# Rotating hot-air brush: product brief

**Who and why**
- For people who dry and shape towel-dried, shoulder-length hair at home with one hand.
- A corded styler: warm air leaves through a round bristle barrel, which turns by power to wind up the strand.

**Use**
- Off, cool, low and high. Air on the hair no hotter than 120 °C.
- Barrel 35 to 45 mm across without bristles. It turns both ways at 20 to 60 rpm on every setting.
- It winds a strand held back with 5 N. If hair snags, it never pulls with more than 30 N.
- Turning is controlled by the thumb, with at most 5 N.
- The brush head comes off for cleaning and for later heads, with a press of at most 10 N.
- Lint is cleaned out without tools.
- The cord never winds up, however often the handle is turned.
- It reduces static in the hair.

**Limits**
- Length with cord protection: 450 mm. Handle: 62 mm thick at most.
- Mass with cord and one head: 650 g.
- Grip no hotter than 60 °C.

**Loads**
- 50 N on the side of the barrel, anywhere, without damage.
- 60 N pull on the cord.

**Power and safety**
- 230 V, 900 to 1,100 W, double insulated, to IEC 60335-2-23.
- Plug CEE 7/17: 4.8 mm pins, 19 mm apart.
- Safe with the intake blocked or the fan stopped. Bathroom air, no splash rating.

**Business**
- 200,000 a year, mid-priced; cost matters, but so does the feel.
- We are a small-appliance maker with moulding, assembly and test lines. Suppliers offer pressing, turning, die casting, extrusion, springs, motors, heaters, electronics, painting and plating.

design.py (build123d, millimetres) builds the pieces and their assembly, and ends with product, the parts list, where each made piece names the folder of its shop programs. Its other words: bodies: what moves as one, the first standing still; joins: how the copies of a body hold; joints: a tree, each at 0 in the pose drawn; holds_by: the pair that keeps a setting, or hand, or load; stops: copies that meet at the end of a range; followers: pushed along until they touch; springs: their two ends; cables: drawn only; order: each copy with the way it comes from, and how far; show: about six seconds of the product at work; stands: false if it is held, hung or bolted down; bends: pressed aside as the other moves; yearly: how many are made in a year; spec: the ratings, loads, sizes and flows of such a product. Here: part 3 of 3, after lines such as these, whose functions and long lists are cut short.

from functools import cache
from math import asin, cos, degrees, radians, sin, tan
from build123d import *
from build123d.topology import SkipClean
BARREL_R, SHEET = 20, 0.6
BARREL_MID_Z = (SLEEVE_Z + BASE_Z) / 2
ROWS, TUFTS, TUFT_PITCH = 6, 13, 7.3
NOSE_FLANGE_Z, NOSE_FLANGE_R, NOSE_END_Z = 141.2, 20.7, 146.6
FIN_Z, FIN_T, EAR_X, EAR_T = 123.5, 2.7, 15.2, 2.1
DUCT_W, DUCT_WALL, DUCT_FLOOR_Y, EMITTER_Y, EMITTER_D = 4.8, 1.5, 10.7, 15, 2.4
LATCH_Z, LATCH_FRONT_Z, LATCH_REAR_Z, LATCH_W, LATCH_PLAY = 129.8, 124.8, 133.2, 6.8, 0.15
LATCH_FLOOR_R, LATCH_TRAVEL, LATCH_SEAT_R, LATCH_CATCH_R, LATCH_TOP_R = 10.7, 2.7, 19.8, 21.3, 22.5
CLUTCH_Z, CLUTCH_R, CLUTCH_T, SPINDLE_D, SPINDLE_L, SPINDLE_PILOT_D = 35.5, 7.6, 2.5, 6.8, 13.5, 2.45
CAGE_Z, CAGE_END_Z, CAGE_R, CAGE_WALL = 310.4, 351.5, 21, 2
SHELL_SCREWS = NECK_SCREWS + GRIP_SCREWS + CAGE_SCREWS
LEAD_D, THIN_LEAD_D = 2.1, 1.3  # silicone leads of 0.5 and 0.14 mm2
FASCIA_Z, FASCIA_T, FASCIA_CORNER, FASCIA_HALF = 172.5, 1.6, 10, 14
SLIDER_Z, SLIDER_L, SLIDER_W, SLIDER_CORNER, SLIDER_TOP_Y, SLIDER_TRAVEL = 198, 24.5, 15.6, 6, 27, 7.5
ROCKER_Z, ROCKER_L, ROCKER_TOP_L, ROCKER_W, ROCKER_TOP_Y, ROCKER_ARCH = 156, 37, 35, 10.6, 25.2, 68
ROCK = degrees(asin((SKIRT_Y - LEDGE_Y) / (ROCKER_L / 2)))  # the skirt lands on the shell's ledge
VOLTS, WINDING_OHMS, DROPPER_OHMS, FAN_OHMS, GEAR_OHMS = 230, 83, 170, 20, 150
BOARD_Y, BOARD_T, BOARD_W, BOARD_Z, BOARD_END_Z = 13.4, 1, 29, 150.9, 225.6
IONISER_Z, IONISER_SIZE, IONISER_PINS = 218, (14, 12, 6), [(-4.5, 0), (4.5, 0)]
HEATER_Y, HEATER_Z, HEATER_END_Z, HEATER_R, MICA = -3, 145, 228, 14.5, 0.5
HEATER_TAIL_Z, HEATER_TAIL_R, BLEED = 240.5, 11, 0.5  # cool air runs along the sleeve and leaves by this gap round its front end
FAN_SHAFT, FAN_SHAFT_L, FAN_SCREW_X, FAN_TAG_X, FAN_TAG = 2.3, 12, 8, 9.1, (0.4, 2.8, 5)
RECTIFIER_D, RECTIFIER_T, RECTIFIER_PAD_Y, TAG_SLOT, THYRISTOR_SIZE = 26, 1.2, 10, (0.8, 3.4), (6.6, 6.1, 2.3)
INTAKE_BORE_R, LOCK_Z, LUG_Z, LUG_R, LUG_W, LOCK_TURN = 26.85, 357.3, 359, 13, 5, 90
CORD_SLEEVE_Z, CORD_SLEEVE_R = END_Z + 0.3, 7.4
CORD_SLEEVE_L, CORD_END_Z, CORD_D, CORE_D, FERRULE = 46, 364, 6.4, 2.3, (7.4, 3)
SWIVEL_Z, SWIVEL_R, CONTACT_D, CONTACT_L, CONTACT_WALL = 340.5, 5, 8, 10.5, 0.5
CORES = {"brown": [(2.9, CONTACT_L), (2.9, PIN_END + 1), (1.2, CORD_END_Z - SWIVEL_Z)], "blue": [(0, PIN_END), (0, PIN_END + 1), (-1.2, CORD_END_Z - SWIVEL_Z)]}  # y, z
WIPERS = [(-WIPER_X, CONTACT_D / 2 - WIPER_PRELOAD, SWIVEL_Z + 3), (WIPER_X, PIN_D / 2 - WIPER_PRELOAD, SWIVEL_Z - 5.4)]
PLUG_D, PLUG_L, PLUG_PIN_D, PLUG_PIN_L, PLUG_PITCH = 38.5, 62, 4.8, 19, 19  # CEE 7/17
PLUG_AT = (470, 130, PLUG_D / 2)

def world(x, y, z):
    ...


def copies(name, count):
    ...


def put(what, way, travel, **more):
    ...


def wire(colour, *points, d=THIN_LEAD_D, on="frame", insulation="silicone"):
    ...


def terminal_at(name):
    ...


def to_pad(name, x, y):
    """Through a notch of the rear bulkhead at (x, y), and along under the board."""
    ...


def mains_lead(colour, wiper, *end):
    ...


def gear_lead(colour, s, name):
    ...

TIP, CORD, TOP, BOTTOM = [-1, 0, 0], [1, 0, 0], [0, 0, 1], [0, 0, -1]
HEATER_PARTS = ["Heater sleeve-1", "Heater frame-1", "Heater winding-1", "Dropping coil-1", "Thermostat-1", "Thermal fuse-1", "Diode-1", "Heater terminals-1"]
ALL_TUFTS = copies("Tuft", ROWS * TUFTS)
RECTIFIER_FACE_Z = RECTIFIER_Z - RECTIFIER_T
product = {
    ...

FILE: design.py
    "stops": [
        *[{"joint": "rocker", "at": end, "between": ["Rocker-1", "Upper shell-1"]} for end in (-ROCK, ROCK)],
        *[{"joint": "slider", "at": end, "between": ["Slide switch lever-1", "Slide switch-1"]} for end in (0, SLIDER_TRAVEL)],
        *[{"joint": "latch", "at": end, "between": ["Latch-1", "Support rod-1"]} for end in (0, LATCH_TRAVEL)],
    ],
    "followers": [
        {"joint": "clutch lift", "between": ["Coupling-1", "Clutch hub-1"], "toward": -1},
        {"joint": "right plunger", "between": ["Microswitch plunger-1", "Rocker-1"], "toward": -1},
        {"joint": "left plunger", "between": ["Microswitch plunger-2", "Rocker-1"], "toward": -1},
    ],
    "bends": [["Wiper-1", "Contact ring-1"], ["Wiper-2", "Contact pin-1"]],
    "springs": [
        {"copy": "Clutch spring-1", "from": ["drive", world(0, 0, CLUTCH_Z - SPINDLE_L)], "to": ["coupling", world(0, 0, CLUTCH_Z - CLUTCH_T)]},
        {"copy": "Latch spring-1", "from": ["frame", world(0, -LATCH_FLOOR_R, LATCH_Z)], "to": ["latch", world(0, -LATCH_SEAT_R, LATCH_Z)]},
    ],

    "cables": [
        {"d": CORD_D, "finish": "black plastic", "through": [["cord", world(0, 0, CORD_SLEEVE_Z + CORD_SLEEVE_L + 6), CORD], ["frame", [570, 50, 6], [0.2, 1, 0]],
                                                             ["frame", [PLUG_AT[0] + PLUG_L, *PLUG_AT[1:]], TIP]]},  # 2 m long, drawn short
        *[wire(colour, *[(0, y, SWIVEL_Z + z) for y, z in path[::-1]], d=CORE_D, on="cord", insulation="plastic") for colour, path in CORES.items()],
        mains_lead("brown", WIPERS[0], (-12, -6, HEATER_TAIL_Z + 2), (-5, -12, HEATER_TAIL_Z + 1), terminal_at("in")),
        mains_lead("blue", WIPERS[1], terminal_at("neutral")),
        wire("brown", terminal_at("out"), (-11, 3, HEATER_END_Z + 5), *to_pad("live", -13.3, 7), d=LEAD_D),
        wire("yellow", terminal_at("low"), (-9, 5, HEATER_END_Z + 8), *to_pad("low", -10.5, 9.6), d=LEAD_D),
        wire("red", terminal_at("heat"), (9, 3, HEATER_END_Z + 4), *to_pad("heat", 11.3, 8.8), d=LEAD_D),
        wire("white", terminal_at("fan"), (6, 5, HEATER_END_Z + 7), (13, 5, HEATER_END_Z + 7), *to_pad("fan", 13.7, 7)),
        wire("blue", terminal_at("neutral"), (8, 7, HEATER_END_Z + 9), *to_pad("neutral", 9.3, 11)),
        wire("white", terminal_at("drop"), (1.5, 8, HEATER_TAIL_Z + 1), (0, RECTIFIER_PAD_Y, RECTIFIER_FACE_Z)),
        wire("blue", terminal_at("neutral"), (7, -2, HEATER_TAIL_Z + 1), (4, -9, HEATER_TAIL_Z + 1), (0, -RECTIFIER_PAD_Y, RECTIFIER_FACE_Z)),
        wire("red", (FAN_TAG_X, 0, RECTIFIER_FACE_Z - 1), (11, 7, HEATER_TAIL_Z), *to_pad("plus", 13.8, 10.5)),
        wire("black", (-FAN_TAG_X, 0, RECTIFIER_FACE_Z - 1), (-11, 7, HEATER_TAIL_Z), *to_pad("minus", -13.5, 10.5)),
        wire("grey", (-IONISER_SIZE[1] / 2, 18, IONISER_Z), (-13, 17, IONISER_Z - 2), (-16, 13.5, IONISER_Z - 4), (-16, 7.5, IONISER_Z - 10), (-15, 7, FASCIA_Z + 6),
             (-5, 11.6, FASCIA_Z - 4), (0, 12.4, ROCKER_Z), (0, 12.4, BOARD_Z), (0, EMITTER_Y, NOSE_END_Z), (0, EMITTER_Y, FIN_Z + DUCT_WALL + 3)),
        gear_lead("red", 1, "right"),
        gear_lead("black", -1, "left"),
    ],
    "order": [
        {"group": "fan unit", "steps": [
            {"put": ["Motor housing-1"]}, put(["Fan motor-1", "Fan motor shaft-1"], TIP, 40), put(copies("Fan motor screw", 2), CORD, 25),
            put("Impeller-1", CORD, 25), put("Rectifier board-1", TIP, 10),
            put("Thyristor-1", TIP, 10)]},  # it comes soldered on the board
        {"group": "drive unit", "steps": [
            {"put": ["Support rod-1"]}, put(["Gear motor-1", "Gear motor shaft-1"], CORD, 120), put(copies("Gear motor screw", 2), TIP, 20),
            put("Ion emitter-1", CORD, 35), put("Rod cover-1", CORD, 25), put("Clutch hub-1", TIP, 15), put("Coupling-1", TIP, 20), put("Clutch spring-1", TIP, 20),
            put("Clutch washer-1", TIP, 10), put("Clutch screw-1", TIP, 15), put("Outlet guard-1", CORD, 15), put(HEATER_PARTS, CORD, 15)]},
        {"group": "switches", "steps": [
            {"put": ["Switch board-1"]}, put(["Microswitch-1", "Microswitch plunger-1"], TOP, 10), put(["Microswitch-2", "Microswitch plunger-2"], TOP, 10),
            put(["Slide switch-1", "Slide switch lever-1"], TOP, 10), put("Ioniser-1", TOP, 10)]},
        {"group": "swivel", "steps": [  # the contacts are wired first, then the body and the sleeve are moulded over them
            {"put": ["Swivel body-1"]}, put("Contact pin-1", TIP, 30), put("Contact ring-1", TIP, 25), put("Mains cord-1", CORD, 15), put("Cord sleeve-1", CORD, 60)]},
        {"group": "brush", "steps": [
            {"put": ["Bristle carrier-1"]}, put("Collar-1", TIP, 135), put("Base ring-1", TIP, 115), put("Barrel sleeve-1", TIP, 110),
            put("End cap-1", TIP, 15), put("Cap screw-1", TIP, 20),
            *[put(ALL_TUFTS[k * TUFTS:(k + 1) * TUFTS], [0, cos(radians(k * 360 / ROWS)), sin(radians(k * 360 / ROWS))], 10) for k in range(ROWS)]]},
        {"put": ["Upper shell-1"]},
        put("Rocker-1", TOP, 15), put("@switches", BOTTOM, 30), put(copies("Board screw", 4), BOTTOM, 25),
        put(copies("Wiper", 2), BOTTOM, 15), put(copies("Wiper screw", 2), BOTTOM, 15),
        put("@drive unit", BOTTOM, 35), put("@fan unit", BOTTOM, 35), put("@swivel", BOTTOM, 20),
        put("Lower shell-1", BOTTOM, 35), put(copies("Shell screw", len(SHELL_SCREWS)), BOTTOM, 40),
        put("Front ring-1", TIP, 125), put("Latch spring-1", BOTTOM, 15), put("Latch-1", BOTTOM, 15),
        {"put": ["Fascia-1"], "path": [[6.6, 0, 0.08], [0, 0, 55]]},
        put("Slider-1", TOP, 15), put("Foam filter-1", CORD, 110),
        put("Intake cover-1", CORD, 110, turn={"at": world(0, 0, LOCK_Z), "axis": CORD, "angle": -LOCK_TURN}),  # threaded on the cord before the swivel goes in
        put("@brush", TIP, 125),
        put("Mains plug-1", TOP, 20),  # it comes moulded on the cord
    ],
    "show": [
        {"move": {"slider": SLIDER_TRAVEL}, "seconds": 0.7},
        {"move": {"rocker": ROCK, "fan": 360}, "seconds": 0.3, "steady": True},
        {"move": {"spin": 480, "fan": 2880}, "seconds": 2, "steady": True},
        {"move": {"rocker": -ROCK, "fan": 3240}, "seconds": 0.3, "steady": True},
        {"move": {"spin": 0, "fan": 5760, "swivel": 180}, "seconds": 2, "steady": True},
        {"move": {"rocker": 0, "slider": 0}, "seconds": 0.7},
    ],
    "stands": False,
    "spec": {
        "volts": VOLTS, "watts": 916,
        # The frame is this hot only at its notches near the outlet. The cut-outs stand off it in the winding's first turns, at about 80 C.
        "hot": {"Heater winding-1": 450, "Dropping coil-1": 300, "Heater frame-1": 200, "Heater sleeve-1": 110},
        "flows": [{"of": "air", "bar": 0.01, "in": world(0, 25, CAGE_Z + 10), "out": world(16 * cos(radians(30)), 8, BARREL_MID_Z), "bore": 5}],
        "loads": [{"joint": "spin", "newton_metres": 0.35}, {"on": "Barrel sleeve-1", "newtons": 50, "way": TOP, "at": world(0, -BARREL_R, BARREL_MID_Z)},
                  {"on": "Cord sleeve-1", "newtons": 60, "way": CORD}],
        "mates": [["Mains plug-1", "CEE 7/17"]],
    },
}
